**Background**

Teaching and research laboratories move small volumes of water-based liquids for filtration, transfer and dosing. The liquid must touch nothing but a tube that can be sterilised or thrown away. They need a mains-powered benchtop peristaltic pump with adjustable speed, simple enough for any bench user.

**Goals**

- Pump water at any set rate from 15 to 800 mL/min, in either direction.
- Deliver continuously against 1.7 bar, prime itself, and hold the liquid when stopped.
- Let the user add a second, identical pump head later, on the same drive and at full speed.
- Let the user change the tube with one flat screwdriver and whatever is supplied with the pump, without opening the case.
- Let the user see the rotor turn and the liquid move.
- Controls readable both seated and standing.

**Constraints**

- Volume: 2,000 a year.
- Size with one head, without the cord: at most 260 mm wide, 350 mm deep and 200 mm high. Mass: at most 8 kg.
- Tube: size 15 silicone, 4.8 mm bore and 2.4 mm wall.
- The threads that hold the head are #8-32 UNC, to suit the screws that laboratories keep.
- Supply: 230 V, 50/60 Hz, earthed.
- Continuous duty at 0 to 40 °C. The outside is wiped with mild detergent.
- Splashes on the top and front must not reach live parts.
- With the head fitted, a 12 mm test finger must reach no live or moving part.
- The maker is an instrument firm with its own assembly, electronics and machining. Within reach are suppliers of printed, moulded, cast, forged, extruded, sintered, spun, stamped and folded parts, rubber goods, gears, springs and catalogue components.

The designer's answer:

## What the flow asks of the shaft

The tube's outside lies against a round race of 27.5 mm radius, so its centreline runs at 27.5 − 4.8 = 22.7 mm. One turn of bore holds π × 2.4² × 2π × 22.7 = 2.6 mL. The rollers squeeze out about a third, which leaves an estimated 1.7 mL a turn. Then 800 mL/min needs 470 rpm and 15 mL/min needs 9 rpm. I design for 6 to 600 rpm.

I allow 0.635 N m per head, to be tested, so two heads need 1.27 N m. At 600 rpm that is 1.27 × 62.8 = 80 W. One head's drag on the tube is at most 635 / 22.7 = 28 N. Squeezing the walls takes roughly 2.5 MPa × 0.21 strain × 15 × 10 mm = 79 N per roller. I allow 100 N.

## Four choices that set the layout

| Choice | Taken | Rejected | Why it loses |
|---|---|---|---|
| Drive | 3,600 rpm motor and 6:1 spur gears | Motor straight on the shaft | Four times the torque of a 0.32 N m, 2 kg motor means about 8 kg, the whole mass limit |
| Reduction | Gears, wheel 62 mm across | Toothed belt, 3 mm pitch, 14:84 teeth | Its wheel is 80 mm across, lifts the axis 9 mm and needs tensioning |
| Rollers | Three | Two | The tube wraps 265°. At 120° spacing two rollers always press it; at 180° there are two for only 85° in every 180° |
| Race | Fixed, in two halves | Hinged shoe | The squeeze is only 1.0 mm, so 0.1 mm of hinge play costs a tenth of it |

The motor sits above and behind the output shaft. The gearcase's 36 mm radius clears the floor by 1 mm, which puts the head's axis 46.5 mm above the bench. The choke stands beside the drive. The speed board hangs on the back wall, wholly above the head's axis.

## Squeezing the tube by a fixed amount

Rollers 16 mm across, on a 15.7 mm radius, leave 27.5 − 15.7 − 8 = 3.8 mm to the race. Two tube walls are 4.8 mm, so the tube is closed to 0.8 of them. Flattened, it is π × 9.6 / 2 = 15.1 mm wide, in a race of 16 mm. Draft narrows the gap to 3.7 mm at the race's edges.

Two grooves of 9.3 mm pinch the 9.6 mm tube against the drag. Four spigots locate the housing halves, and two spring arms snap them together while the user handles the head. Clear polycarbonate shows the tube. The rotor runs in two oil-filled bronze bushes, and each roller on two sealed ball bearings.

## A drive face that accepts a second head

Four posts pass through the front panel, each with a #8-32 thread and a shallow cup that centres one boss of the head. Two screws on a diagonal engage 8.5 mm, or 10.7 turns, and clamp with about 600 N each. The bosses' rear ends then carry 600 / 47 mm² = 13 MPa.

A 2.8 mm tang on the rotor enters a 3.2 mm slot in the output shaft by 5.5 mm; the play takes up misalignment. The rotor's front end has the same slot, 4.5 mm behind the boss faces as on the drive, so a second head stacks on with longer screws.

That front end turns only 1 mm inside its 12.7 mm bush, where a fingertip could touch it. A steel guard, 0.8 mm thick, lies under the two head screws in place of washers. Its 24 mm disc stands 3.5 mm in front of the bush. With two heads, the guard goes on the outer one.

## Gears, motor and speed control

The gears are module 0.6, with 17 and 102 teeth. Tooth force is 1,270 / 30.6 = 42 N, and the pinion's teeth bend at 42 / (8 × 0.6 × 0.3) = 29 MPa. The motor needs 1.27 / 6 = 0.21 N m plus gear losses, and is rated at 0.32.

A thyristor board regulates the armature's voltage, and a 150 mH choke smooths its current. A three-pole toggle switches the live core and crosses the armature leads. Toggle, speed knob and lamp sit on a strip sloped at 45°.

## Pieces at 2,000 a year

| Piece | Material | Process | What it asks of the shape |
|---|---|---|---|
| Chassis | steel DC01, 1.5 mm | turret punch, fold, coat | all forms on one side, clear of bends |
| Cover | steel DC01, 1.2 mm | laser, fold, coat | one bend radius, relieved corners |
| Stay | galvanised DX51D | laser | flat strip |
| Gearcase | aluminium A380 | die cast, mill | draft, even walls, stock on seats |
| Motor bracket | aluminium 6063-T6 | extrude, saw, mill | constant section |
| Pinion; gear wheel | 42CrMo4; C45 | turn, hob | run-out for the hob |
| Output shaft; rotor shaft | 42CrMo4; stainless 420 | turn, mill, harden, grind | seats ground in one holding |
| Housings | PC | injection mould, anneal | draft, grooves split on the parting |
| Shaft bushes | sintered bronze | press, sinter, size | leaves the die along its axis |
| Rotor plates | stainless 304 | laser, ream | all holes in one jig |
| Rollers | stainless 303 | turn | seats open to each end |
| Thrust washers | acetal | cut from sheet | plain rings |
| Loading key | stainless 304 | laser, tumble | no sharp edge near the tube |
| Rotor guard | stainless 304 | laser, tumble | flat, as thick as the washers it replaces |
| Speed board | FR4 | etch, place, solder | terminals along the edges |

Bought: motor, choke, bearings, pins, dowels, wave washer, toggle and its boot, potentiometer, knob, lamp, fuse holder, gland, cord, feet, shims, sponge tape, a die-cut sponge sheet, cable ties and fasteners.

## Building it

1. Press nuts, studs and standoffs into the chassis. Fit feet, controls, back-panel parts and board.
2. Pin the wheel to the output shaft, press on the bearings and slide the shaft into the bracket over the wave washer. Grease and close the gearcase.
3. Pin and bond the pinion, then screw the motor on from behind; the gearbox stays shut.
4. Stick the sponge sheet behind the front panel. Bring the drive in from the open side, push its posts through sheet and panel and screw it down.
5. Fit choke, stay and wiring. Lay the sponge tapes on the lip and behind the front panel's edges, slide the cover on from behind and screw it.
6. Press the bushes into the housings from inside. Build the rotor, lay it in the rear housing, wind the tube in with the key, snap the front on and screw the head, with the guard in front, to the posts.

## Verdict on each target

| Target | Verdict |
|---|---|
| 15 to 800 mL/min | To be tested; estimate 10 to 1,000 |
| Either direction | To be tested: the toggle crosses the armature leads, but its boot may pull the lever back to OFF |
| 1.7 bar, priming, holding | To be tested |
| Second head at full speed | To be tested; torque is there, and the 160 W rating covers the input, estimated at 151 W, but only the screws centre the second head. The input must be measured with two heads at 600 rpm, and the heat in the case tested at that input; should it exceed 160 W, the rating must rise to it |
| Tube change | To be tested: two slotted screws free the head and a key is supplied, but the effort of winding a tube in is only estimated |
| Visible rotor and liquid | Met: the rotor shows from the front and the liquid at the neck; from the front, the rotor plates hide most of the loop's bore, and the guard's two arms about a sixth of the plates |
| Readable controls | Not shown: the 45° strip faces both users, but the model's scale has only ticks. Figures and switch legends must be added |
| 260 × 350 × 200 mm | Met: 228 × 317 × 173, from head screws to cord gland |
| 8 kg | To be tested; estimate 7.1 |
| Size 15 tube, #8-32 | Met: the race takes the 9.6 mm tube, which alone meets the liquid, and the posts are tapped #8-32 |
| 230 V, 50/60 Hz, earthed | Earth met, by a stud on the chassis. The rest is open: the model's board is bare, and its circuit must be worked out |
| 0 to 40 °C, continuous | To be tested |
| Wiping with detergent | To be tested: solvents craze the head, and detergent may where it is stressed, at the screws and by up to 0.2 / 28 = 0.7% strain round the bushes. If so, both must be eased |
| Splashes | To be tested: tape seals the cover's front edge and the louvres open downward. Sponge closes the gaps of 1.5 mm beside the front panel, and of up to 2.5 mm round the posts and the gearcase's nose; a rubber boot closes the toggle round its lever, above live contacts |
| 12 mm finger, live parts | Met: vents and louvres open 4 mm |
| 12 mm finger, moving parts | Met in front: the guard leaves a slit of 3.5 mm in front of the rotor's bush, and only a screwdriver frees it. Open behind the head, where hub and panel leave up to 9.5 mm: the finger's tapered tip must be tried there, and a collar added if it reaches the tang |

Open points, to be settled before release:

- Nothing stops the user from reversing at speed, which would send an estimated 12 A through the toggle for a moment. The user must turn the speed to zero first. That can't rest on the user alone: an anti-plugging relay must keep the armature disconnected until it has nearly stopped, which takes room in the case and delays each reversal. This protection is missed so far: the armature voltage at which the relay lets go, its contacts for direct current, its place and its wiring have still to be worked out. The model below lacks the relay and can't be released until it is in.
- The boot pulls the toggle's lever back toward OFF, and only 1.5 N holds the lever over. Whether it stays over is to be tested; if not, it needs a softer boot or a stiffer detent.
- The drive is estimated to rock at 68 Hz, close above the motor's 60 Hz. A second head's mass lowers that, so it must be worked out with two and the floor stiffened to suit.
- The grooves' grip on the tube is estimated at 28 to 65 N each, against 28 N of drag. The low end has no margin unless the race helps, so the grooves must be made to grip harder.
- At the tolerance limits, the bushes are only 0.002 mm tight in their housings. At 40 °C polycarbonate outgrows bronze by 28 × 20 × 47 × 10⁻⁶ = 0.026 mm, and they come loose: the seat's ±0.078 mm must be narrowed and the fit reworked.

design.py (build123d, millimetres) builds the pieces and their assembly, and ends with product, the parts list, where each made piece names the folder of its shop programs. Part 1 of 2:

FILE: design.py
"""Benchtop variable-speed peristaltic pump: a geared mains drive with a clear three-roller head for size 15 tube."""
from math import acos, atan2, cos, degrees, hypot, pi, radians, sin, tan

from build123d import *


# Case
CASE_W, CASE_D, CASE_TOP = 228, 238, 173
COVER_T, CHASSIS_T, BEND_R = 1.2, 1.5, 1.5
KNEE_Z, SLOPE, RETURN_W = 129, 45, 19
CHASSIS_W, FRONT_Y = 222.5, 6
BACK_Y, LIP_Z, LIP_W = CASE_D - COVER_T, 170, 18  # back wall and top lips
STAY_W, STAY_IN, STAY_END = 20, 10, 6  # a stay ties the front wall's lip to the back wall's
REAR_FLANGE_W, REAR_FLANGE_H, REAR_SCREWS = 220, 20, [(-80, 159), (80, 159)]  # the cover holds the top of the back wall
FOOT_D, FOOT_H, FOOT_WEB = 20, 8, 3.5
FLOOR_Z = FOOT_H + CHASSIS_T
FEET = [(x, y) for x in (-73, 73) for y in (26, 212)]
COVER_SCREWS = [(x, y) for x in (-103, 103) for y in (60, 160)]  # from below; they also carry the floor's edge beside the drive
BEADS, BEAD_L, BEAD_W, BEAD_H = [(x, 122) for x in (0, 34)], 190, 6, 5  # beads stiffen the floor, so that the drive rocks only above the motor's 60 Hz
SEAL_W, SEAL_T, SEAL_IN = 6, 2.5, 2  # sponge tape on the front lip keeps spills out from under the cover
SEAL_BITE, DRIVE_SEAL_W, DRIVE_SEAL_H, DRIVE_SEAL_UP = 0.5, 88, 68, 7.5  # more sponge behind the front panel, at its edges and round posts and nose
TIES, TIE_W, TIE_T, LOOM_W, LOOM_H, WIRE_D = (95, 185), 3.6, 1, 8, 6, 2  # two ties hold the wires under the stay
LOUVRE_L, LOUVRE_W, LOUVRE_H = 72, 16, 5.5  # straight slopes of the turret's louvre tool
LOUVRE_X, LOUVRE_Z, LOUVRE_PITCH, LOUVRES = -48, 42, 22, 4
VENT_L, VENT_W = 50, 4
VENTS = [(x, 125) for x in range(32, 97, 8)]  # in the back
FUSE_AT, GLAND_AT, EARTH_AT = (50, 75), (80, 45), (45, 40)  # in the back
M3, M3_CLEAR, M4, M4_CLEAR, CLINCH_HOLE, STANDOFF_D = 3, 3.2, 4, 4.5, 5.4, 4.2
LOCK_D, LOCK_T = 8, 0.5  # toothed washers lock the drive's screws and bond cover and drive to earth

# Controls, on the sloping strip
CONTROL_UP, TOGGLE_X, KNOB_X, LAMP_X = 29.5, -88.5, -33, 22.5
BUSH_M12, POT_BUSH, GLAND_D, PANEL_PLAY = 12, 9.5, 16, 0.3
TICK_L, TICK_W, TICK_DEPTH = 5, 0.6, 0.2
THROW, POINTER_ANGLE = 15, 240
POT_TURN, POT_TRACK = 300, 240  # between the stops, and of the track: the scale spans the track, and the dead ends lie beyond it
TICKS = [(KNOB_X, 15.5, 90 + POT_TRACK * k / 10) for k in range(-5, 6)] + [(TOGGLE_X, 13, 270 + 35 * k) for k in (-1, 0, 1)]  # centre, radius, angle
SKIRT_D, SKIRT_H, GRIP_D, KNOB_H, KNOB_LIFT, KNOB_DRAFT, FLUTES = 28, 4, 21.5, 19, 1, 4, 8
CAP_D, CAP_T = 14, 0.5
POT_SHAFT, INSERT_D, INSERT_H, INSERT_Z, SET_SCREW_Z = 6.35, 13, 12, 3.5, 9.5
KEY_D, TOGGLE_KEY_R, POT_KEY_R, FUSE_KEY_R = 2.5, 6, 10.5, 5.8  # pegs that keep toggle, potentiometer and fuse holder from turning
LUG_PITCH, TOGGLE_DEPTH, POT_DEPTH, LAMP_DEPTH, FUSE_DEPTH = 10, 28, 12, 24, 34
PIVOT_Z, STEM_D, STEM_L = 1, 5.2, 14  # the toggle lever's pivot
PLUNGER_D, PLUNGER_TIP_R, PLUNGER_REACH = 3.5, 1.25, 17  # the reach runs from the pivot to the centre of the round tip
SPRING_WIRE, SPRING_COILS, SPRING_FREE, SPRING_FITTED = 0.5, 10, 11.5, 9  # in the stem, behind the plunger
BOOT_R, BOOT_T, BOOT_TIP_D, BOOT_L = 9.4, 0.9, 9, 27.2  # a rubber boot keeps splashes out of the toggle
BLADE_L, BLADE_W, BLADE_T, CREST_X, NOTCH_SLOPE, WING_SLOPE = 14, 5, 0.8, 1.8, 35, 15  # the contact blade on which the plunger rides

# Drive face: four posts with #8-32 UNC threads round a slotted shaft; their spacing is this head's, and no standard's
AXIS_X, AXIS_Z = 52, 46.5
POSTS = [(x, y) for x in (-32, 32) for y in (-12, 29)]
POST_D, POST_HOLE, NOSE_HOLE = 11.5, 14, 40
CUP_D, CUP_DEPTH, LEAD = 9.2, 1.5, 0.7  # cups in the posts centre the head by its bosses; cups, tang and slots have a lead-in
UNC8_D, UNC8_PITCH, UNC8_DRILL, POST_THREAD, POST_DRILLED = 4.17, 0.794, 3.45, 11, 12.5
SLOT_W, SLOT_DEPTH, SLOT_ANGLE, ROOT_R = 3.2, 6.5, 30, 0.5
SLOT_BACK = 4.5  # the slotted end lies this far behind the seats of a head's bosses, on the drive and on a head alike, so that heads stack
TANG_T, TANG_L, TANG_IN, TAIL_D = 2.8, 7, 5.5, 11  # the tang's play takes up the head's offset

# Greased gearbox and motor
MODULE, PINION_TEETH, WHEEL_TEETH, BACKLASH = 0.6, 17, 102, 0.04
CENTRES = MODULE * (PINION_TEETH + WHEEL_TEETH) / 2
BOX_Y, BOX_H, BOX_WALL, BOX_DRAFT, FLANGE_T, FLANGE_TOP = 45, 28, 3.2, 1, 4.5, 68
WHEEL_ROOM_R, MOTOR_ROOM_R, BOX_CORNER = 36, 31, 8.5
BOX_SCREWS = [(x, y) for x in (-37, 37) for y in (-26, 62)]
BOX_DOWELS, DOWEL_D, DOWEL_L = [(-26, 62), (26, 62)], 4, 12
DOWEL_HOLE, DOWEL_SLIP = DOWEL_D - 0.02, DOWEL_D + 0.02  # tight in the bracket, a slip fit in the gearcase
NOSE_D, NOSE_H, NOSE_BORE, FRONT_SEAT_Z = 35, 39, 22, 34
FRONT_BEARING, REAR_BEARING = (12, 28, 8), (8, 22, 7)  # sealed 6001 and 608
SHAFT_GRIP, SEAT_PLAY, SEAT_LEAD = 0.006, 0.01, 0.8  # k5 on the shaft; the outer rings slide into H7 seats by hand
WAVE_D, WAVE_BORE, WAVE_GAP = 21.5, 16.5, 1  # a wave washer behind the rear outer ring takes up the end float
REAR_SEAT = REAR_BEARING[2] + WAVE_GAP
BRACKET_W, BRACKET_TOP, BRACKET_T, BRACKET_FOOT, BRACKET_FOOT_T = 86, 76, 12, 110, 7
BRACKET_SCREWS = [(x, y) for x in (-35, 35) for y in (20, 100)]
MOTOR_D, MOTOR_L, MOTOR_SPIGOT, MOTOR_SHAFT, MOTOR_SHAFT_L, MOTOR_Y = 76, 125, 25, 8, 14, BOX_Y + BRACKET_T
MOTOR_FLANGE, MOTOR_FLANGE_T, MOTOR_THREAD, MOTOR_DRILLED = 80, 8, 8.7, 10  # screwed on from behind, into blind holes: the gearbox stays shut
MOTOR_SCREWS = [(x, CENTRES + y) for x in (-33, 33) for y in (-33, 33)]
OUTPUT_Y, OUTPUT_D, COLLAR_D, WHEEL_Y = SLOT_BACK, 12, 15, 22
WHEEL_W, WHEEL_HUB_D, WHEEL_L, WHEEL_PIN, WHEEL_PIN_Z = 8, 22, 18, 4, 13
PINION_Y, PINION_W, PINION_NECK_D, PINION_HUB_Z, PINION_HUB_D, PINION_L = 21, 10, 8.4, 18.5, 12, 33.5
PINION_BORE_L, PINION_PIN, PINION_PIN_Z, BOND = 12, 2.5, 28, 0.02  # retaining compound fills the hub's play, so that it can't rock

# Speed board, upright on the back wall and above the head's axis, and the armature's choke
BOARD_X, BOARD_Z, BOARD_W, BOARD_L, BOARD_T, STANDOFF_H = -46, 107, 90, 120, 1.6, 10
BOARD_SCREWS = [(x, y) for x in (-39, 39) for y in (-54, 54)]
TERMINAL_Y, TERMINAL_PITCH = 53, 7.5
TERMINALS = {"mains": -20.5, "lamp": -3.5, "motor": 28.5}  # pin 1 of each pair; pin 2 lies toward -X
POT_TERMINAL = (38, -40.5)  # pin 1 of three, which run toward +Y
CHOKE_AT, CHOKE_STUDS, CHOKE_BASE, CHOKE_H = (-55, 135), [(-40, 0), (40, 0)], 2, 56

# Head: race and grooves take size 15 pump tube, 4.8 bore x 2.4 wall
TUBE_BORE, TUBE_WALL = 4.8, 2.4
TUBE_D = TUBE_BORE + 2 * TUBE_WALL
RACE_R, RACE_H, ROLLER_GAP = 27.5, 8, 3.8  # the rollers close the tube to 0.8 of two walls, which spreads it to 15.1 wide
GROOVE_D, GROOVE_X, GUIDE_D, NECK_TOP, NECK_W, NECK_LIP = 9.3, 6, 15.2, 43, 28, 3
SPLIT_Y, DRAFT = -25, 1
RING_R, RING_H, STEP_R, STEP_H, HUB_R, HUB_H = 31.5, 11, 28, 16.5, 17.5, 21.5
RECESS_R, RECESS_H, SEAT_H, WINDOW_D = 25, 13.5, 20, 25.5
WEB_T, WEB_W, RIB_T, RIB_FOOT = 3, 68, 2.2, 21
GATE_AT, GATE_D, GATE_H = (-20, 0), 6, 1
FRONT_BOSS_D, FRONT_BOSS_H, REAR_BOSS_D, SOCKET_COLLAR_D, BOSS_HOLE = 10.6, HUB_H + SLOT_BACK, 9.4, 11.8, 4.4
SPIGOT_D, SPIGOT_H, SPIGOT_LEAD, SPIGOT_PLAY = 7.5, 3, 0.25, 0.1  # plain spigots locate the halves
SNAPS, SNAP_R, SNAP_L, SNAP_W, SNAP_T, BARB, CATCH_W = (30, 150), 32.5, 12, 6, 2.6, 0.5, 2.4  # two spring arms snap the halves together
BARB_SLOPE = tan(radians(30))  # of the face that holds: it lets go at a pull, whatever the friction
HEAD_SCREW_L, HEAD_SCREWS = 60.3, (POSTS[0], POSTS[3])
GUARD_D, GUARD_W, GUARD_T = 24, 9.5, 0.8  # under the head screws, in place of washers; it keeps fingers off the rotor's front end
BUSH_D, BUSH_BORE, BUSH_L, BUSH_NOSE_D, BUSH_NOSE_L, BUSH_MOUTH = 28, 12.7, 7.1, 18.5, 2.5, 1.2
BUSH_HUB_D, BUSH_HUB_L, BUSH_GRIP, BUSH_LAND = 20, 2.6, 0.1, 3  # pressed from inside into a straight land, against the window's lip
LAND_TOL, FLANGE_TOL = 0.078, 0.02  # either way: the mould's core is trimmed and the flange is sized, so that every bush is tight
NOTCH_R, NOTCH_DEPTH, NOTCHES = 1.5, 1, 6  # keys of the housing lie in the bush's notches
JOURNAL_D, PLATE_BORE, SPACER_D, PRESS = 12.65, 13, 14.5, 0.04  # inside the rotor
PLATE_D, PLATE_T, PLATE_GAP = 48, 3, 2 * RACE_H + 0.2
ROLLER_D, ROLLER_L, ROLLERS, ROLLER_BEARING = 16, 15.4, 3, (5, 11, 5)  # each on two sealed 685 bearings
ROLLER_R, ROLLER_BORE = RACE_R - ROLLER_GAP - ROLLER_D / 2, ROLLER_BEARING[1] - 0.01
ROLLER_SHOULDER = 9.8  # the outer rings turn under their load: they are pressed into M6 seats, against this shoulder
PIN_D, PIN_L, PIN_HOLE, SHIM_D, SHIM_T = 5, 22, 4.97, 7, 0.3  # shims hold the inner rings off the plates
WASHER_D, WASHER_BORE, WASHER_T = 20, 13.3, 1.5
CHAMFER = 0.4

KEY_T, KEY_W, KEY_H, KEY_CORNER, KEY_NOTCH, KEY_PRONG, KEY_BLADE = 3, 56, 22, 0.8, (14, 2), (3.5, 5), (12, 9)

UP = (Align.CENTER, Align.CENTER, Align.MIN)
DOWN = (Align.CENTER, Align.CENTER, Align.MAX)
STRIP = Plane((0, FRONT_Y, KNEE_Z), (1, 0, 0), (0, -sin(radians(SLOPE)), cos(radians(SLOPE)))).shift_origin(
    (0, FRONT_Y + CONTROL_UP * cos(radians(SLOPE)), KNEE_Z + CONTROL_UP * sin(radians(SLOPE))))
FRONT, BACK = Plane.XZ.offset(-FRONT_Y), Plane.XZ.offset(-BACK_Y)


def polar(r, angle):
    return r * cos(radians(angle)), r * sin(radians(angle))


def turned(*outline):
    """A round body about Z, from its (radius, z) outline."""
    with BuildPart() as body:
        with BuildSketch(Plane.XZ):
            Polygon(*outline, align=None)
        revolve(axis=Axis.Z)
    return body.part


def sleeve(d, bore, length, edge=0):
    with BuildPart() as ring:
        Cylinder(d / 2, length, align=UP)
        if edge:
            chamfer(ring.edges().filter_by(GeomType.CIRCLE), edge)
        if bore:
            Hole(bore / 2)
    return ring.part


def drilled(d, depth):
    """The room that a 140 degree drill leaves below z = 0."""
    return turned((0, 0), (0, -depth - d / 2 * tan(radians(20))), (d / 2, -depth), (d / 2, 0))


def folded(outside, thickness):
    """The section of a bent sheet, from the corners of its outer face."""
    with BuildSketch() as section:
        with BuildLine():
            FilletPolyline(*outside, radius=BEND_R + thickness)
            offset(amount=thickness, side=Side.LEFT)
        make_face()
    return section.sketch


def gear(teeth):
    """Involute teeth of 20 degrees, the first one on +X."""
    pitch_r = MODULE * teeth / 2
    base_r, root_r, tip_r = pitch_r * cos(radians(20)), pitch_r - 1.25 * MODULE, pitch_r + MODULE
    involute = lambda r: tan(acos(base_r / r)) - acos(base_r / r)
    half = lambda r: degrees((pi * MODULE / 2 - BACKLASH) / (2 * pitch_r) + involute(pitch_r) - involute(max(r, base_r)))
    with BuildSketch() as outline:
        with BuildLine():
            for k in range(teeth):
                at = lambda r, side, n=k: polar(r, 360 * n / teeth + side * half(r))
                ThreePointArc(*(at(r, -1) for r in (root_r, pitch_r, tip_r)))
                Line(at(tip_r, -1), at(tip_r, 1))
                ThreePointArc(*(at(r, 1) for r in (tip_r, pitch_r, root_r)))
                Line(at(root_r, 1), at(root_r, -1, k + 1))
        make_face()
    return outline.sketch


# ---- Case
COVER_Z = FOOT_H - COVER_T
COVER_RAKE = (CASE_TOP - KNEE_Z) / tan(radians(SLOPE))
COVER_SECTION = [(RETURN_W - CASE_W / 2, COVER_Z), (-CASE_W / 2, COVER_Z), (-CASE_W / 2, CASE_TOP),
                 (CASE_W / 2, CASE_TOP), (CASE_W / 2, COVER_Z), (CASE_W / 2 - RETURN_W, COVER_Z)][::-1]
BROW_Y = FRONT_Y + (LIP_Z - KNEE_Z) / tan(radians(SLOPE))
CHASSIS_SECTION = [(BROW_Y + LIP_W, LIP_Z), (BROW_Y, LIP_Z), (FRONT_Y, KNEE_Z), (FRONT_Y, FOOT_H),
                   (BACK_Y, FOOT_H), (BACK_Y, LIP_Z), (BACK_Y - LIP_W, LIP_Z)]
STAY_STUDS = [(0, BROW_Y + STAY_IN), (0, BACK_Y - STAY_IN)]
STANDOFFS = [(BOARD_X + y, BOARD_Z - x) for x, y in BOARD_SCREWS]
FLOOR_HOLES = {CLINCH_HOLE: FEET + COVER_SCREWS,
               M4: [(CHOKE_AT[0] + x, CHOKE_AT[1] + y) for x, y in CHOKE_STUDS],
               M4_CLEAR: [(AXIS_X + x, BOX_Y + y) for x, y in BRACKET_SCREWS]}
FRONT_HOLES = {POST_HOLE: [(AXIS_X + x, AXIS_Z + z) for x, z in POSTS], NOSE_HOLE: [(AXIS_X, AXIS_Z)]}
STRIP_HOLES = {KEY_D + PANEL_PLAY: [(KNOB_X, -POT_KEY_R), (TOGGLE_X, TOGGLE_KEY_R)], BUSH_M12 + PANEL_PLAY: [(TOGGLE_X, 0), (LAMP_X, 0)],
               POT_BUSH + PANEL_PLAY: [(KNOB_X, 0)]}
BACK_HOLES = {KEY_D + PANEL_PLAY: [(FUSE_AT[0] + FUSE_KEY_R, FUSE_AT[1])], BUSH_M12 + PANEL_PLAY: [FUSE_AT], GLAND_D + PANEL_PLAY: [GLAND_AT],
              M4: [EARTH_AT], CLINCH_HOLE: REAR_SCREWS, STANDOFF_D: STANDOFFS}


def make_cover():
    with BuildPart() as cover:
        with BuildSketch(Plane.XZ):
            add(folded(COVER_SECTION, COVER_T))
        extrude(amount=-CASE_D)
        with BuildSketch(Plane.YZ):  # the sides follow the sloping strip up to the top bends
            top = CASE_TOP - BEND_R - COVER_T
            Polygon((0, KNEE_Z), (COVER_RAKE, top), (COVER_RAKE, CASE_TOP), (0, CASE_TOP), align=None)
        extrude(amount=CASE_W, both=True, mode=Mode.SUBTRACT)
        with Locations(*[(x, y, COVER_Z) for x, y in COVER_SCREWS]):
            Cylinder(M4_CLEAR / 2, COVER_T, align=UP, mode=Mode.SUBTRACT)
        with Locations((0, CASE_D, CASE_TOP)):  # the rear flange, with a relief at each corner
            Box(CASE_W, 4 * BEND_R, 2 * (BEND_R + COVER_T), mode=Mode.SUBTRACT)
        with BuildSketch(Plane.YZ):
            add(folded([(CASE_D, CASE_TOP - REAR_FLANGE_H), (CASE_D, CASE_TOP), (CASE_D - 2 * BEND_R, CASE_TOP)], COVER_T))
        extrude(amount=REAR_FLANGE_W / 2, both=True)
        with Locations(BACK), Locations(*REAR_SCREWS):
            Cylinder(M4_CLEAR / 2, COVER_T, align=DOWN, mode=Mode.SUBTRACT)
    return cover.part


def make_stay():
    (_, front), (_, back) = STAY_STUDS
    with BuildPart() as stay:
        with BuildSketch():
            with Locations((0, (front + back) / 2)):
                Rectangle(STAY_W, back - front + 2 * STAY_END)
            with Locations(*STAY_STUDS):
                Circle(M4_CLEAR / 2, mode=Mode.SUBTRACT)
        extrude(amount=CHASSIS_T)
    return stay.part


def make_side_seal():
    """Stuck behind the front panel's edge, from the floor to under the lip's tape; the cover's side presses on it."""
    turn = CHASSIS_T * tan(radians(SLOPE / 2))
    behind = [(BROW_Y + SEAL_IN + SEAL_W, LIP_Z - CHASSIS_T), (BROW_Y + turn, LIP_Z - CHASSIS_T),
              (FRONT_Y + CHASSIS_T, KNEE_Z - turn), (FRONT_Y + CHASSIS_T, FLOOR_Z + BEND_R)]
    with BuildPart() as seal:
        with BuildSketch(Plane.YZ):
            add(folded(behind, SEAL_T))
        extrude(amount=SEAL_W)
    return seal.part


def make_drive_seal():
    """Stuck behind the front panel; its holes are tight on the posts and the gearcase's nose."""
    with BuildPart() as seal:
        with BuildSketch():
            with Locations((0, DRIVE_SEAL_UP)):
                Rectangle(DRIVE_SEAL_W, DRIVE_SEAL_H)
            with Locations(*POSTS):
                Circle(POST_D / 2 - SEAL_BITE, mode=Mode.SUBTRACT)
            Circle(NOSE_D / 2 - SEAL_BITE, mode=Mode.SUBTRACT)
        extrude(amount=SEAL_T)
    return seal.part


def louvre_hood():
    """The room under a louvre's outer face; it is open toward -Y."""
    with BuildPart() as hood:
        with BuildSketch(Plane.XZ.offset(LOUVRE_W / 2)):
            Trapezoid(LOUVRE_L, LOUVRE_H, 45, align=(Align.CENTER, Align.MIN))
        extrude(amount=-LOUVRE_W)
        split(bisect_by=Plane((0, LOUVRE_W / 2, 0), z_dir=(0, LOUVRE_H, LOUVRE_W)), keep=Keep.BOTTOM)
    return hood.part


def floor_bead():
    """Sunk below z = 0, with walls at 45 degrees."""
    with BuildPart() as bead:
        with BuildSketch():
            RectangleRounded(BEAD_W + 2 * BEAD_H, BEAD_L + 2 * BEAD_H, BEAD_H + BEAD_W / 3)
        extrude(amount=-BEAD_H, taper=45)
    return bead.part


def make_chassis():
    hood, bead = louvre_hood(), floor_bead()
    with BuildPart() as chassis:
        with BuildSketch(Plane.YZ):
            add(folded(CHASSIS_SECTION, CHASSIS_T))
        extrude(amount=CHASSIS_W / 2, both=True)
        for face, holes in ((Plane.XY.offset(FLOOR_Z), FLOOR_HOLES), (FRONT, FRONT_HOLES), (STRIP, STRIP_HOLES), (BACK.offset(CHASSIS_T), BACK_HOLES),
                            (Plane.XY.offset(LIP_Z), {M4: STAY_STUDS})):
            with BuildSketch(face):
                for d, places in holes.items():
                    with Locations(*places):
                        Circle(d / 2)
            extrude(amount=-CHASSIS_T, mode=Mode.SUBTRACT)
        with BuildSketch(BACK):
            with Locations(*VENTS):
                SlotOverall(VENT_L, VENT_W, rotation=90)
        extrude(amount=CHASSIS_T, mode=Mode.SUBTRACT)
        for depth, mode in ((0, Mode.ADD), (CHASSIS_T, Mode.SUBTRACT)):
            with Locations(FRONT.offset(-depth)), Locations(*[(LOUVRE_X, LOUVRE_Z + k * LOUVRE_PITCH) for k in range(LOUVRES)]):
                add(hood, mode=mode)
            with Locations(*[(x, y, FOOT_H + depth) for x, y in BEADS]):
                add(bead, mode=mode)
        with BuildSketch(STRIP):  # speed scale and switch positions
            for x, r, angle in TICKS:
                with Locations((x, 0)), PolarLocations(r, 1, angle):
                    Rectangle(TICK_L, TICK_W)
        extrude(amount=-TICK_DEPTH, mode=Mode.SUBTRACT)
    return chassis.part


# ---- Gearbox
def box_outline(inset):
    """The gearcase's wall runs round the wheel, the four posts and the pinion."""
    low_left, high_left, low_right, high_right = [(Vector(at), BOX_CORNER - inset) for at in POSTS]
    rounds = [(Vector(), WHEEL_ROOM_R - inset), low_right, high_right, (Vector(0, CENTRES), MOTOR_ROOM_R - inset), high_left, low_left]
    ways = [degrees(atan2((b - a).Y, (b - a).X) - acos((ra - rb) / (b - a).length)) for (a, ra), (b, rb) in zip(rounds, rounds[1:] + rounds[:1])]
    on = lambda k, way: rounds[k][0] + Vector(polar(rounds[k][1], ways[way]))
    with BuildSketch() as outline:
        with BuildLine():
            for k in range(len(rounds)):
                Line(on(k - 1, k - 1), on(k, k - 1))
                RadiusArc(on(k, k - 1), on(k, k), -rounds[k][1])
        make_face()
    return outline.sketch


SOLE = FLOOR_Z - AXIS_Z
FLANGE_FOOT = SOLE + 0.2


def gearcase_outside(stock=0):
    with BuildPart() as case:
        with BuildSketch():
            add(box_outline(0))
        extrude(amount=BOX_H, taper=BOX_DRAFT)
        fillet(case.faces().sort_by(Axis.Z)[-1].edges(), 1.2)
        with BuildSketch(Plane.XY.offset(-stock)), Locations((0, FLANGE_FOOT)):
            RectangleRounded(BRACKET_W, FLANGE_TOP - FLANGE_FOOT, 6, align=(Align.CENTER, Align.MIN))
        extrude(amount=FLANGE_T + stock, taper=BOX_DRAFT)
        with Locations((0, 0, BOX_H)):
            Cone(NOSE_D / 2 + 0.3, NOSE_D / 2, NOSE_H - BOX_H, align=UP)
            with Locations(*POSTS):
                Cone(POST_D / 2 + 0.4, POST_D / 2, BOX_Y + CUP_DEPTH - BOX_H, align=UP)
        for z in (FLANGE_T, BOX_H):
            ledge = case.faces().filter_by(Plane.XY).filter_by_position(Axis.Z, z - 0.1, z + 0.1)[0]
            fillet([e for w in ledge.inner_wires() for e in w.edges()], 0.6)
    return case.part


def gearcase_room():
    with BuildPart() as room:
        with BuildSketch():
            add(box_outline(BOX_WALL))
        extrude(amount=BOX_H - BOX_WALL, taper=2 * BOX_DRAFT)
        fillet(room.faces().sort_by(Axis.Z)[-1].edges(), 1)
        with Locations(*[(x, y, BOX_H - BOX_WALL) for x, y in POSTS]):  # the roots of the posts are cored
            Cone(3, 2.4, 5, align=UP)
    return room.part


def make_gearcase():
    """Joint face on z = 0, posts toward +Z. The joint is closed with non-setting flange sealant."""
    seat, mouth, cup = (FRONT_BEARING[1] + SEAT_PLAY) / 2, BOX_H - BOX_WALL, CUP_D / 2
    with BuildPart() as case:
        add(gearcase_outside())
        add(gearcase_room(), mode=Mode.SUBTRACT)
        add(turned((0, mouth), (seat + SEAT_LEAD, mouth), (seat, mouth + SEAT_LEAD), (seat, FRONT_SEAT_Z), (0, FRONT_SEAT_Z)), mode=Mode.SUBTRACT)
        Hole(NOSE_BORE / 2)
        with Locations(*[(x, y, BOX_Y) for x, y in POSTS]):
            add(turned((0, 0), (cup, 0), (cup, CUP_DEPTH - LEAD), (cup + LEAD, CUP_DEPTH), (0, CUP_DEPTH)), mode=Mode.SUBTRACT)
            add(drilled(UNC8_DRILL, POST_DRILLED), mode=Mode.SUBTRACT)
            Hole(UNC8_D / 2, POST_THREAD)
        for d, places in ((M4_CLEAR, BOX_SCREWS), (DOWEL_SLIP, BOX_DOWELS)):
            with Locations(*places):
                Hole(d / 2)
    return case.part


BRACKET_SECTION = [(SOLE, 0), (SOLE, -BRACKET_FOOT), (SOLE + BRACKET_FOOT_T, -BRACKET_FOOT), (SOLE + BRACKET_FOOT_T, -BRACKET_T - 1.5),
                   (SOLE + BRACKET_FOOT_T + 1.5, -BRACKET_T), (BRACKET_TOP, -BRACKET_T), (BRACKET_TOP, 0)]


def make_motor_bracket():
    """An extruded angle that closes the gearcase, carries the motor and stands on the floor."""
    with BuildPart() as bracket:
        with BuildSketch(Plane.YZ):
            Polygon(*BRACKET_SECTION, align=None)
        extrude(amount=BRACKET_W / 2, both=True)
        seat = (REAR_BEARING[1] + SEAT_PLAY) / 2
        add(turned((0, 0), (0, -REAR_SEAT), (seat, -REAR_SEAT), (seat, -SEAT_LEAD), (seat + SEAT_LEAD, 0)), mode=Mode.SUBTRACT)
        for d, places in ((MOTOR_SPIGOT, [(0, CENTRES)]), (M4, BOX_SCREWS), (DOWEL_HOLE, BOX_DOWELS)):
            with Locations(*places):
                Hole(d / 2, BRACKET_T)
        with Locations(*[Location((x, y, -BRACKET_T), (180, 0, 0)) for x, y in MOTOR_SCREWS]):
            add(drilled(3.3, MOTOR_DRILLED), mode=Mode.SUBTRACT)
            Hole(M4 / 2, MOTOR_THREAD)
        with Locations(*[Location((x, SOLE, -y), (90, 0, 0)) for x, y in BRACKET_SCREWS]):
            Hole(M4 / 2, BRACKET_FOOT_T)
    return bracket.part


FRONT_BEARING_Y = BOX_Y - FRONT_SEAT_Z
OUTPUT_STEPS = [(OUTPUT_D + SHAFT_GRIP, FRONT_BEARING_Y + FRONT_BEARING[2]), (COLLAR_D, WHEEL_Y), (OUTPUT_D - 0.02, BOX_Y),
                (REAR_BEARING[0] + SHAFT_GRIP, BOX_Y + REAR_BEARING[2])]  # diameter, and where it ends


def milled(width, depth):
    """A cut along X below z = 0, with the cutter's corner radius at its floor and a lead-in at its mouth."""
    with BuildPart() as cut:
        with BuildSketch(Plane.YZ) as section:
            flank = [(width / 2, -depth), (width / 2, -LEAD), (width / 2 + LEAD, 0)]
            Polygon(*flank, *[(-y, z) for y, z in flank[::-1]], align=None)
            fillet(section.vertices().group_by(Axis.Y)[0], ROOT_R)
        extrude(amount=COLLAR_D, both=True)
    return cut.part


def make_output_shaft():
    """Along +Z from the drive face, with the slot for the rotor's tang in front."""
    with BuildPart() as shaft:
        start = OUTPUT_Y
        for d, end in OUTPUT_STEPS:
            with Locations((0, 0, start)):
                Cylinder(d / 2, end - start, align=UP)
            start = end
        ends = shaft.edges().filter_by(GeomType.CIRCLE).sort_by(Axis.Z)
        chamfer([ends[0], ends[-1]], CHAMFER)
        with Locations((0, 0, OUTPUT_Y)):
            add(milled(SLOT_W, SLOT_DEPTH), rotation=(180, 0, 0), mode=Mode.SUBTRACT)
        with Locations(Location((0, 0, WHEEL_Y + WHEEL_PIN_Z), (0, 90, 0))):
            Hole(WHEEL_PIN / 2)
    return shaft.part


def make_gear_wheel():
    with BuildPart() as wheel:
        extrude(gear(WHEEL_TEETH), WHEEL_W, dir=(0, 0, 1))
        Cylinder(WHEEL_HUB_D / 2, WHEEL_L, align=UP)
        chamfer(wheel.edges().sort_by(Axis.Z)[-1], CHAMFER)
        Hole(OUTPUT_D / 2)
        with Locations(Location((0, 0, WHEEL_PIN_Z), (0, 90, 0))):
            Hole(WHEEL_PIN / 2)
    return wheel.part


def make_pinion():
    """Solid teeth, a neck for the hob to run out, and a hub on the motor's shaft."""
    with BuildPart() as pinion:
        extrude(gear(PINION_TEETH), PINION_W, dir=(0, 0, 1))
        neck, hub = PINION_NECK_D / 2, PINION_HUB_D / 2
        add(turned((0, PINION_W), (neck, PINION_W), (neck, PINION_HUB_Z - hub + neck), (hub, PINION_HUB_Z), (hub, PINION_L), (0, PINION_L)))
        with Locations((0, 0, PINION_L)):
            add(drilled(MOTOR_SHAFT - 0.2, PINION_BORE_L + 0.6), mode=Mode.SUBTRACT)
            Hole(MOTOR_SHAFT / 2, PINION_BORE_L)
        with Locations(Location((0, 0, PINION_PIN_Z), (0, 90, 0))):
            Hole(PINION_PIN / 2)
    return pinion.part


# ---- Head
LOOP_R = RACE_R - TUBE_D / 2
GUIDE_R = (GROOVE_X**2 + NECK_TOP**2 - LOOP_R**2) / (2 * (LOOP_R - GROOVE_X))
GUIDE_ARC = degrees(atan2(NECK_TOP, GROOVE_X + GUIDE_R))


def guide(d, past=0):
    """Half a round channel that leaves the race on a tangent and ends upright at the top of the neck."""
    centre = Axis((GROOVE_X + GUIDE_R, NECK_TOP, 0), (0, 0, 1))
    with BuildPart() as channel:
        with BuildSketch(Plane.XZ.offset(-NECK_TOP)):
            with Locations((GROOVE_X, 0)):
                Circle(d / 2)
            split(bisect_by=Plane.XZ, keep=Keep.BOTTOM)
        revolve(axis=centre, revolution_arc=GUIDE_ARC + past)
    return channel.part.rotate(centre, -past)


def rib(reach, height):
    with BuildPart() as gusset:
        with BuildSketch(), Locations((RIB_FOOT, 0)):
            Rectangle(reach - RIB_FOOT, RIB_T, align=(Align.MIN, Align.CENTER))
        extrude(amount=height, taper=DRAFT / 2)
        split(bisect_by=Plane((RIB_FOOT, 0, STEP_H - 0.5), z_dir=(STEP_H - height, 0, reach - RIB_FOOT)), keep=Keep.BOTTOM)
    return gusset.part


def housing_outside(boss_d, boss_h):
    """Both halves part on z = 0 and have their neck toward +Y."""
    lean = tan(radians(DRAFT))
    spout = guide(GUIDE_D, -2)
    with BuildPart() as half:
        with BuildSketch(Plane.XZ) as section:
            Polygon((0, 0), (RING_R, 0), (RING_R - lean * RING_H, RING_H), (STEP_R, RING_H), (STEP_R - lean * (STEP_H - RING_H), STEP_H),
                    (HUB_R, STEP_H), (HUB_R - lean * (HUB_H - STEP_H), HUB_H), (WINDOW_D / 2 + 0.05, HUB_H), (WINDOW_D / 2, SEAT_H), (0, SEAT_H), align=None)
            fillet([v for v in section.vertices() if v.X > BUSH_D / 2 and v.Y > 0], 1.2)
        revolve(axis=Axis.Z)
        with BuildSketch():  # the web between neck and bosses
            (x, low), (_, high) = POSTS[2:]
            with BuildLine():
                Polyline((0, low), (WEB_W / 2, low), (WEB_W / 2, high), (x - 3, high + 1))
                RadiusArc((x - 3, high + 1), (NECK_W / 2 - 0.5, NECK_TOP - 1), 18)
                Line((NECK_W / 2 - 0.5, NECK_TOP - 1), (0, NECK_TOP - 1))
                mirror(about=Plane.YZ)
            make_face()
        extrude(amount=WEB_T, taper=DRAFT)
        with BuildSketch(), Locations((0, NECK_TOP - NECK_LIP / 2)):
            Rectangle(NECK_W, NECK_LIP)
        extrude(amount=GUIDE_D / 2 + 0.4, taper=3 * DRAFT)
        add([spout, spout.mirror(Plane.YZ)])
        for x, y in POSTS:
            add(rib(hypot(x, y), boss_h - 1), rotation=(0, 0, degrees(atan2(y, x))))
        with Locations(*POSTS):
            Cone(boss_d / 2, boss_d / 2 - 0.6 * lean * boss_h, boss_h, align=UP)
    return half.part


def snap_prism(width, *outline):
    """A (radius, z) outline on +X, whose sides close toward -Z."""
    with BuildPart() as prism:
        with BuildSketch(Plane.XZ):
            Polygon(*outline, align=None)
        extrude(amount=width, both=True)
        for side in (-1, 1):
            split(bisect_by=Plane((0, side * width / 2, 0), z_dir=(0, side, -tan(radians(DRAFT)))), keep=Keep.BOTTOM)
    return prism.part


def at_snaps(shape):
    return [Rotation(0, 0, angle) * shape for angle in SNAPS]


BARB_Z = -SNAP_L - BARB / BARB_SLOPE
ARM_FACE = [(SNAP_R + 0.3, 0), (SNAP_R + 0.2, 0.2 / BARB_SLOPE - SNAP_L), (SNAP_R - BARB, BARB_Z)]  # root, and the barb's face


def snap_arm():
    """It bends 0.6 under about 9 N, and lets go at a pull of about as much; its lead-in is 25 degrees."""
    back, tip = ARM_FACE[0][0] + SNAP_T, BARB_Z - 2.5
    return snap_prism(SNAP_W, *ARM_FACE, (SNAP_R - BARB, tip + 2.1), (SNAP_R + BARB, tip), (back - 0.6, tip), (back, 0))


def barb_window():
    """The room of the mould's blade that forms the barb's face."""
    return snap_prism(SNAP_W, (ARM_FACE[0][0] + 0.1, RING_H), *ARM_FACE, (RING_R - 0.5, BARB_Z), (RING_R - 0.9, RING_H))


def catch():
    """A rib on the rear half's ring; the barb rides along it and drops behind its end."""
    with BuildPart() as ridge:
        with BuildSketch(), Locations((RACE_R, 0)):
            Rectangle(SNAP_R + 0.1 - RACE_R, CATCH_W, align=(Align.MIN, Align.CENTER))
        extrude(amount=SNAP_L + 1, taper=DRAFT / 2)
        split(bisect_by=Plane((SNAP_R, 0, SNAP_L), z_dir=(1, 0, BARB_SLOPE)), keep=Keep.BOTTOM)
    return ridge.part


def make_shaft_bush():
    hub, flange, nose, bore, top = BUSH_HUB_D / 2, (BUSH_D + BUSH_GRIP) / 2, BUSH_NOSE_D / 2, BUSH_BORE / 2, BUSH_L + BUSH_NOSE_L
    with BuildPart() as bush:
        add(turned((bore, 0), (hub, 0), (hub, BUSH_HUB_L), (flange, BUSH_HUB_L), (flange, BUSH_L), (nose, BUSH_L), (nose, top - CHAMFER), (nose - CHAMFER, top),
                   (bore + BUSH_MOUTH, top), (bore, top - BUSH_MOUTH)))
        with PolarLocations(BUSH_D / 2 - NOTCH_DEPTH + NOTCH_R, NOTCHES):
            Hole(NOTCH_R)
    return bush.part


BUSH_AT = Pos(0, 0, SEAT_H - BUSH_L)


def housing_room(boss_h):
    """Race, plate recess, the bush's seat with its keys, the two tube grooves and the screw holes."""
    lean, seat, seat_l = tan(radians(DRAFT)), BUSH_D / 2, BUSH_L - BUSH_HUB_L
    groove = guide(GROOVE_D, 1)
    with BuildPart() as room:
        with BuildSketch(Plane.XZ) as section:
            Polygon((0, 0), (RACE_R, 0), (RACE_R - 0.6 * lean * RACE_H, RACE_H), (RECESS_R, RACE_H), (RECESS_R - lean * (RECESS_H - RACE_H), RECESS_H),
                    (seat + CHAMFER, RECESS_H), (seat, SEAT_H - BUSH_LAND), (seat, SEAT_H), (0, SEAT_H), align=None)
            fillet([v for v in section.vertices() if v.X > HUB_R and v.Y > 0], 0.6)
        revolve(axis=Axis.Z)
        with Locations((0, 0, SEAT_H)), PolarLocations(seat - NOTCH_DEPTH + NOTCH_R, NOTCHES):
            Cone(NOTCH_R - 0.3, NOTCH_R - 0.15, seat_l - 1, align=DOWN, mode=Mode.SUBTRACT)
        add([groove, groove.mirror(Plane.YZ)])
        with Locations(*[(x, y, -SPIGOT_H) for x, y in POSTS]):
            Cone(BOSS_HOLE / 2 + 0.26, BOSS_HOLE / 2, boss_h + SPIGOT_H, align=UP)
    return room.part


def rear_outside():
    near, far = SNAP_R + 0.1, SNAP_R + SNAP_T + 0.8  # the windows through which the arms pass
    with BuildPart() as half:
        add(housing_outside(REAR_BOSS_D, -SPLIT_Y))
        add(at_snaps(snap_prism(SNAP_W + 0.6, (near, 0), (far, 0), (far + 0.05, WEB_T), (near - 0.05, WEB_T))), mode=Mode.SUBTRACT)
        add(at_snaps(catch()))
    return half.part


def make_rear_housing():
    with BuildPart() as half:
        add(rear_outside())
        with Locations(*POSTS):
            r = SPIGOT_D / 2
            add(turned((0, -SPIGOT_H), (r - SPIGOT_LEAD, -SPIGOT_H), (r, 1 - SPIGOT_H), (r, 0), (0, 0)))
        add(housing_room(-SPLIT_Y), mode=Mode.SUBTRACT)
    return half.part


def front_outside():
    with BuildPart() as half:
        add(housing_outside(FRONT_BOSS_D, FRONT_BOSS_H))
        with Locations(*POSTS):
            Cone(SOCKET_COLLAR_D / 2, SOCKET_COLLAR_D / 2 - 0.1, SPIGOT_H + 1.5, align=UP)
        with Locations((*GATE_AT, STEP_H)):  # a dished pad beside the hub
            add(turned((0, 0), (GATE_D / 2, 0), (GATE_D / 2 - 0.4, GATE_H), (GATE_D / 2 - 1.2, GATE_H), (GATE_D / 2 - 2, 0.2), (0, 0.2)))
        add(at_snaps(barb_window()), mode=Mode.SUBTRACT)
    return half.part


def make_front_housing():
    with BuildPart() as half:
        add(front_outside())
        add(at_snaps(snap_arm()))
        add(housing_room(FRONT_BOSS_H), mode=Mode.SUBTRACT)
        with Locations(*POSTS):
            r, deep = SPIGOT_D / 2 + SPIGOT_PLAY, SPIGOT_H + 0.2
            add(turned((0, 0), (r + SPIGOT_LEAD, 0), (r, 0.5), (r, deep), (0, deep)), mode=Mode.SUBTRACT)
    return half.part


ROTOR_STEPS = [(SPACER_D / 2, PLATE_GAP / 2), ((PLATE_BORE + PRESS) / 2, PLATE_GAP / 2), ((PLATE_BORE + PRESS) / 2, PLATE_GAP / 2 + PLATE_T),
               (JOURNAL_D / 2, PLATE_GAP / 2 + PLATE_T + 1)]  # spacer, plate seat and its lead-in

TANG_TIP = SPLIT_Y - SLOT_BACK - TANG_IN
TAIL = [(TAIL_D / 2 - CHAMFER, TANG_TIP), (TAIL_D / 2, TANG_TIP + CHAMFER), (TAIL_D / 2, -HUB_H - 3), (JOURNAL_D / 2, -HUB_H - 1)]  # it clears another head's bush


def make_rotor_shaft():
    """The tang at -Z enters the drive; the slot at +Z takes the loading key or a second head's tang."""
    with BuildPart() as shaft:
        r = JOURNAL_D / 2
        add(turned((0, TANG_TIP), *TAIL, *[(x, -z) for x, z in ROTOR_STEPS[::-1]], *ROTOR_STEPS, (r, HUB_H - CHAMFER), (r - CHAMFER, HUB_H), (0, HUB_H)))
        with Locations((0, 0, HUB_H)):
            add(milled(SLOT_W, SLOT_DEPTH), mode=Mode.SUBTRACT)
        with Locations(*[(0, side * (TANG_T + SPACER_D) / 2, TANG_TIP) for side in (-1, 1)]):
            add(milled(SPACER_D, TANG_L), rotation=(180, 0, 0), mode=Mode.SUBTRACT)
    return shaft.part


def make_rotor_plate():
    with BuildPart() as plate:
        Cylinder(PLATE_D / 2, PLATE_T, align=UP)
        Hole(PLATE_BORE / 2)
        with PolarLocations(ROLLER_R, ROLLERS):
            Hole(PIN_HOLE / 2)
    return plate.part


def make_roller():
    with BuildPart() as roller:
        add(sleeve(ROLLER_D, ROLLER_SHOULDER, ROLLER_L, CHAMFER))
        with Locations(Rotation(180, 0, 0), (0, 0, ROLLER_L)):
            Hole(ROLLER_BORE / 2, ROLLER_BEARING[2])
    return roller.part


def make_thrust_washer():
    return sleeve(WASHER_D, WASHER_BORE, WASHER_T)


def make_rotor_guard():
    """A disc before the rotor's front end, with an arm to each head screw."""
    with BuildPart() as guard:
        with BuildSketch():
            Circle(GUARD_D / 2)
            for x, y in HEAD_SCREWS:
                with Locations((x / 2, y / 2)):
                    SlotOverall(hypot(x, y) + GUARD_W, GUARD_W, rotation=degrees(atan2(y, x)))
            with Locations(*HEAD_SCREWS):
                Circle(BOSS_HOLE / 2, mode=Mode.SUBTRACT)
        extrude(amount=GUARD_T)
    return guard.part


def make_pump_tube():
    """The user's tube, at its free size: grooves and rollers press into it. Only the length inside the head is drawn"""
    with BuildPart() as tube:
        with BuildLine():
            x, y = polar(LOOP_R, GUIDE_ARC)
            RadiusArc((GROOVE_X, NECK_TOP), (x, y), -GUIDE_R)
            ThreePointArc((x, y), (0, -LOOP_R), (-x, y))
            RadiusArc((-x, y), (-GROOVE_X, NECK_TOP), -GUIDE_R)
        with BuildSketch(Plane.XZ.offset(-NECK_TOP)), Locations((GROOVE_X, 0)):
            Circle(TUBE_D / 2)
            Circle(TUBE_BORE / 2, mode=Mode.SUBTRACT)
        sweep()
    return tube.part


def key_outline():
    """Clockwise. The notch sits in the open rotor's slot while the prong tucks the tube in; the blade turns the rotor of a closed head."""
    (notch, deep), (prong, long), (blade, reach), x = KEY_NOTCH, KEY_PRONG, KEY_BLADE, KEY_W / 2
    return [(-x, 0), (-x, KEY_H), (-blade / 2, KEY_H), (-blade / 2, KEY_H + reach), (blade / 2, KEY_H + reach), (blade / 2, KEY_H), (x, KEY_H),
            (x, -long), (x - prong, -long), (x - prong, 0), (notch / 2, 0), (notch / 2, deep), (-notch / 2, deep), (-notch / 2, 0)]


def make_loading_key():
    with BuildPart() as key:
        with BuildSketch() as outline:
            Polygon(*key_outline()[::-1], align=None)
            fillet(outline.vertices(), KEY_CORNER)
        extrude(amount=KEY_T)
    return key.part


# ---- Board
def make_speed_board():
    with BuildPart() as board:
        with BuildSketch():
            Rectangle(BOARD_W, BOARD_L)
            with Locations(*BOARD_SCREWS):
                Circle(M3_CLEAR / 2, mode=Mode.SUBTRACT)
        extrude(amount=BOARD_T)
    return board.part


# ---- Bought parts; panel parts have the panel's outer face on z = 0. Seals and the teeth of lock washers are left out
def pan_screw(d, length):
    head, high = {3: (5.6, 2.4), 4: (8, 3.1)}[d]
    with BuildPart() as screw:
        add(turned((0, -length), (d / 2, -length), (d / 2, 0), (head / 2, 0), (head / 2, 0.45 * high), (0.3 * head, high), (0, high)))
        with Locations((0, 0, high)), PolarLocations(0, 2, 0, 180):
            Box(d, d / 5, high / 2, align=DOWN, mode=Mode.SUBTRACT)
    return screw.part


def make_head_screw():
    with BuildPart() as screw:
        Cylinder(3.45, 3.6, align=UP)
        fillet(screw.edges().sort_by(Axis.Z)[-1], 1.8)
        Cylinder(UNC8_D / 2, HEAD_SCREW_L, align=DOWN)
        with Locations((0, 0, 3.6)):
            Box(8, 1.2, 1.6, align=DOWN, mode=Mode.SUBTRACT)
    return screw.part


def hex_nut(d, flats, high):
    with BuildPart() as nut:
        with BuildSketch():
            RegularPolygon(flats / 2, 6, major_radius=False)
            Circle(d / 2, mode=Mode.SUBTRACT)
        extrude(amount=high)
    return nut.part


def bearing_rings(bore, d, width):
    """The row of balls is drawn as a bead in the outer ring, which runs in the inner ring's groove."""
    inner = bore + 0.32 * (d - bore)
    balls = lambda play: Pos(0, 0, width / 2) * Torus(inner / 2, (d - bore) / 14 + play)
    return sleeve(inner, bore, width) - balls(0.02), sleeve(d, inner + 0.1, width) + balls(0)


def make_foot():
    return turned((4.8, -FOOT_H), (FOOT_D / 2 - 2, -FOOT_H), (FOOT_D / 2, 0), (2.1, 0), (2.1, -FOOT_WEB), (4.8, -FOOT_WEB))


def make_clinch_nut():
    return turned((2, -0.9), (CLINCH_HOLE / 2, -0.9), (CLINCH_HOLE / 2, 0), (3.95, 0), (3.95, 2), (2, 2))


def make_wave_washer():
    """As fitted, between z = 0 and WAVE_GAP; its three waves are not drawn"""
    return sleeve(WAVE_D, WAVE_BORE, WAVE_GAP)


def make_motor():
    """Its flange's face on z = 0 and its body toward -Z, with two brush caps."""
    with BuildPart() as motor:
        Cylinder(MOTOR_D / 2, MOTOR_L, align=DOWN)
        chamfer(motor.edges().sort_by(Axis.Z)[0], 1.5)
        with BuildSketch():
            RectangleRounded(MOTOR_FLANGE, MOTOR_FLANGE, 6)
            with Locations(*[(x, y - CENTRES) for x, y in MOTOR_SCREWS]):
                Circle(M4_CLEAR / 2, mode=Mode.SUBTRACT)
        extrude(amount=-MOTOR_FLANGE_T)
        Cylinder(MOTOR_SPIGOT / 2 - 0.01, 2, align=UP)
        with Locations(Location((0, 0, 18 - MOTOR_L), (0, 90, 0))):
            Cylinder(7, MOTOR_D + 10)
        Hole(MOTOR_SHAFT / 2 + 0.03, 20)
    return motor.part


def make_motor_shaft():
    with BuildPart() as shaft:
        with Locations((0, 0, MOTOR_SHAFT_L)):
            Cylinder((MOTOR_SHAFT - BOND) / 2, MOTOR_SHAFT_L + 19.9, align=DOWN)
        with Locations(Location((0, 0, MOTOR_Y - PINION_Y - PINION_PIN_Z), (0, 90, 0))):
            Hole(PINION_PIN / 2)
    return shaft.part


NOTCH_Z = -PLUNGER_REACH - PLUNGER_TIP_R / cos(radians(NOTCH_SLOPE))  # heights on the blade, from the lever's pivot
CREST_Z = NOTCH_Z + CREST_X * tan(radians(NOTCH_SLOPE))
WING_Z = CREST_Z - (BLADE_L / 2 - CREST_X) * tan(radians(WING_SLOPE))
BLADE_Z = WING_Z - BLADE_T


def make_toggle():
    with BuildPart() as switch:
        with Locations((0, 0, -CHASSIS_T)):
            Box(30, 34, TOGGLE_DEPTH - CHASSIS_T - 4, align=DOWN)
            add(turned((4.5, 0), (BUSH_M12 / 2, 0), (BUSH_M12 / 2, 5.5), (3.3, 5.5), (3.3, 5), (4.5, 5)))  # the bush's lip is rolled over the lever's pivot
            with Locations((0, TOGGLE_KEY_R)):
                Cylinder(KEY_D / 2, CHASSIS_T - 0.2, align=UP)
        with Locations((0, 0, -TOGGLE_DEPTH)), GridLocations(LUG_PITCH, LUG_PITCH, 3, 3):  # terminal screws, each for two ring tags
            Cylinder(3, 4, align=UP)
        with BuildSketch(Plane.XZ), Locations((0, PIVOT_Z)):  # the stem's room, whose leaning walls end the throw
            wall = [(STEM_D / 2 / cos(radians(THROW)) - z * tan(radians(THROW)), z) for z in (BLADE_Z, -PIVOT_Z - CHASSIS_T)]
            Polygon(*wall, *[(-x, z) for x, z in wall[::-1]], align=None)
        extrude(amount=STEM_D / 2 + 0.2, both=True, mode=Mode.SUBTRACT)
    return switch.part


def make_toggle_blade():
    """Its notch holds OFF; past a crest the plunger runs down a wing."""
    with BuildPart() as blade:
        with BuildSketch(Plane.XZ):
            side = [(BLADE_L / 2, BLADE_Z), (BLADE_L / 2, WING_Z), (CREST_X, CREST_Z)]
            Polygon(*side, (0, NOTCH_Z), *[(-x, z) for x, z in side[::-1]], align=None)
        extrude(amount=BLADE_W / 2, both=True)
    return blade.part


def make_toggle_plunger():
    """The centre of its tip at the origin."""
    r, top = PLUNGER_D / 2, PLUNGER_REACH - SPRING_FITTED
    with BuildPart() as plunger:
        with BuildSketch(Plane.XZ):
            with BuildLine():
                Polyline((PLUNGER_TIP_R, 0), (r, 2), (r, top), (0, top), (0, -PLUNGER_TIP_R))
                CenterArc((0, 0), PLUNGER_TIP_R, -90, 90)
            make_face()
        revolve(axis=Axis.Z)
    return plunger.part


def make_toggle_lever():
    """Its pivot at the origin."""
    with BuildPart() as lever:
        with BuildSketch(Plane.YZ) as bat:
            Polygon((-1.8, 0), (1.8, 0), (3, 26), (-3, 26), align=None)
            fillet(bat.vertices().group_by(Axis.Y)[-1], 2.5)
        extrude(amount=1.6, both=True)
        fillet([e for e in lever.edges() if abs(e.center().X) > 1 and e.center().Z > 0], 1.1)
        with Locations(Rotation(90, 0, 0)):
            Cylinder(2.4, 7.5)
        Cylinder(STEM_D / 2, STEM_L, align=DOWN)
        Cylinder(PLUNGER_D / 2 + 0.05, STEM_L, align=DOWN, mode=Mode.SUBTRACT)
    return lever.part


def make_toggle_boot():
    """The lever's pivot at the origin, on which the dome is centred. The hem that stretches from the dome to the nut is not drawn"""
    dome, tip = BOOT_R + BOOT_T, BOOT_TIP_D / 2
    with BuildPart() as boot:
        add(turned((0, BOOT_R), *[polar(BOOT_R, angle) for angle in (75, 60, 45, 30, 12)], *[polar(dome, angle) for angle in (12, 30, 45, 60)],
                   (tip, dome + 0.7), (tip, BOOT_L - 1.7), (tip - 1.1, BOOT_L), (0, BOOT_L)))
        Box(3.2, 6, 26, align=UP, mode=Mode.SUBTRACT)  # room for the lever
    return boot.part


def make_toggle_nut():
    with BuildPart() as nut:
        add(sleeve(17, BUSH_M12, 3.5, 0.6))
        with PolarLocations(8.7, 24):
            Cylinder(0.55, 3.5, align=UP, mode=Mode.SUBTRACT)
    return nut.part


def make_potentiometer():
    with BuildPart() as pot:
        with Locations((0, 0, -CHASSIS_T)):
            Cylinder(12, POT_DEPTH, align=DOWN)
            add(sleeve(POT_BUSH, POT_SHAFT + 0.05, 5.5))
            with Locations((0, -POT_KEY_R)):
                Cylinder(KEY_D / 2, CHASSIS_T, align=UP)
        with Locations((0, -10, -POT_DEPTH)), GridLocations(6, 0, 3, 1):
            Box(3, 9, 0.6, align=(Align.CENTER, Align.MAX, Align.CENTER))
    return pot.part

def make_knob():
    """The pointer lies on +X, and the set screw opposite."""
    with BuildPart() as knob:
        with BuildSketch():
            Circle(GRIP_D / 2)
            with PolarLocations(GRIP_D / 2 + 5.2, FLUTES, 180 / FLUTES):
                Circle(6, mode=Mode.SUBTRACT)
        extrude(amount=KNOB_H, taper=KNOB_DRAFT)
        chamfer(knob.faces().sort_by(Axis.Z)[-1].edges(), 0.5)
        add(turned((0, 0), (SKIRT_D / 2, 0), (SKIRT_D / 2 - 0.2, SKIRT_H / 2), (GRIP_D / 2, SKIRT_H), (0, SKIRT_H)))
        with BuildSketch():
            Polygon((GRIP_D / 2, -2.5), (SKIRT_D / 2 + 2, -0.6), (SKIRT_D / 2 + 2, 0.6), (GRIP_D / 2, 2.5), align=None)
        extrude(amount=SKIRT_H - 1, taper=KNOB_DRAFT)
        with Locations((0, 0, KNOB_H)):
            Hole(CAP_D / 2 + 0.1, CAP_T)
        Cone(8.3, 8, INSERT_Z, align=UP, mode=Mode.SUBTRACT)  # room for the potentiometer's nut
        Cylinder(INSERT_D / 2, INSERT_Z + INSERT_H, align=UP, mode=Mode.SUBTRACT)
        with Locations(Location((0, 0, SET_SCREW_Z), (0, -90, 0))):
            Cylinder(M3_CLEAR / 2, GRIP_D, align=UP, mode=Mode.SUBTRACT)
    return knob.part


def make_knob_insert():
    with BuildPart() as insert:
        add(sleeve(INSERT_D, POT_SHAFT, INSERT_H))
        with Locations(Location((0, 0, SET_SCREW_Z - INSERT_Z), (0, -90, 0))):
            Cylinder(M3 / 2, INSERT_D, align=UP, mode=Mode.SUBTRACT)
    return insert.part


def make_lamp():
    with BuildPart() as lamp:
        add(turned((0, 6 - LAMP_DEPTH), (BUSH_M12 / 2, 6 - LAMP_DEPTH), (BUSH_M12 / 2, 0), (8, 0), (8, 1), (7, 2), (0, 2)))
        with Locations((0, 0, -LAMP_DEPTH)), GridLocations(6, 0, 2, 1):
            Box(0.8, 4.8, 6, align=UP)
    return lamp.part


def make_lamp_lens():
    with BuildPart() as lens:
        Cone(6.3, 6, 8.5, align=UP)
        fillet(lens.edges().sort_by(Axis.Z)[-1], 1.2)
    return lens.part


def make_choke():
    """A laminated core in a frame with two feet; its winding stands out at both sides and carries two tabs."""
    with BuildPart() as choke:
        with BuildSketch():
            RectangleRounded(92, 32, 4)
            with Locations(*CHOKE_STUDS):
                Circle(M4_CLEAR / 2, mode=Mode.SUBTRACT)
        extrude(amount=CHOKE_BASE)
        Box(66, 32, CHOKE_H, align=UP)
        with Locations((0, 0, CHOKE_H / 2)):
            Box(44, 54, 33)
        with Locations((0, -23, CHOKE_H)), GridLocations(20, 0, 2, 1):
            Box(6.3, 0.8, 12, align=DOWN)
    return choke.part
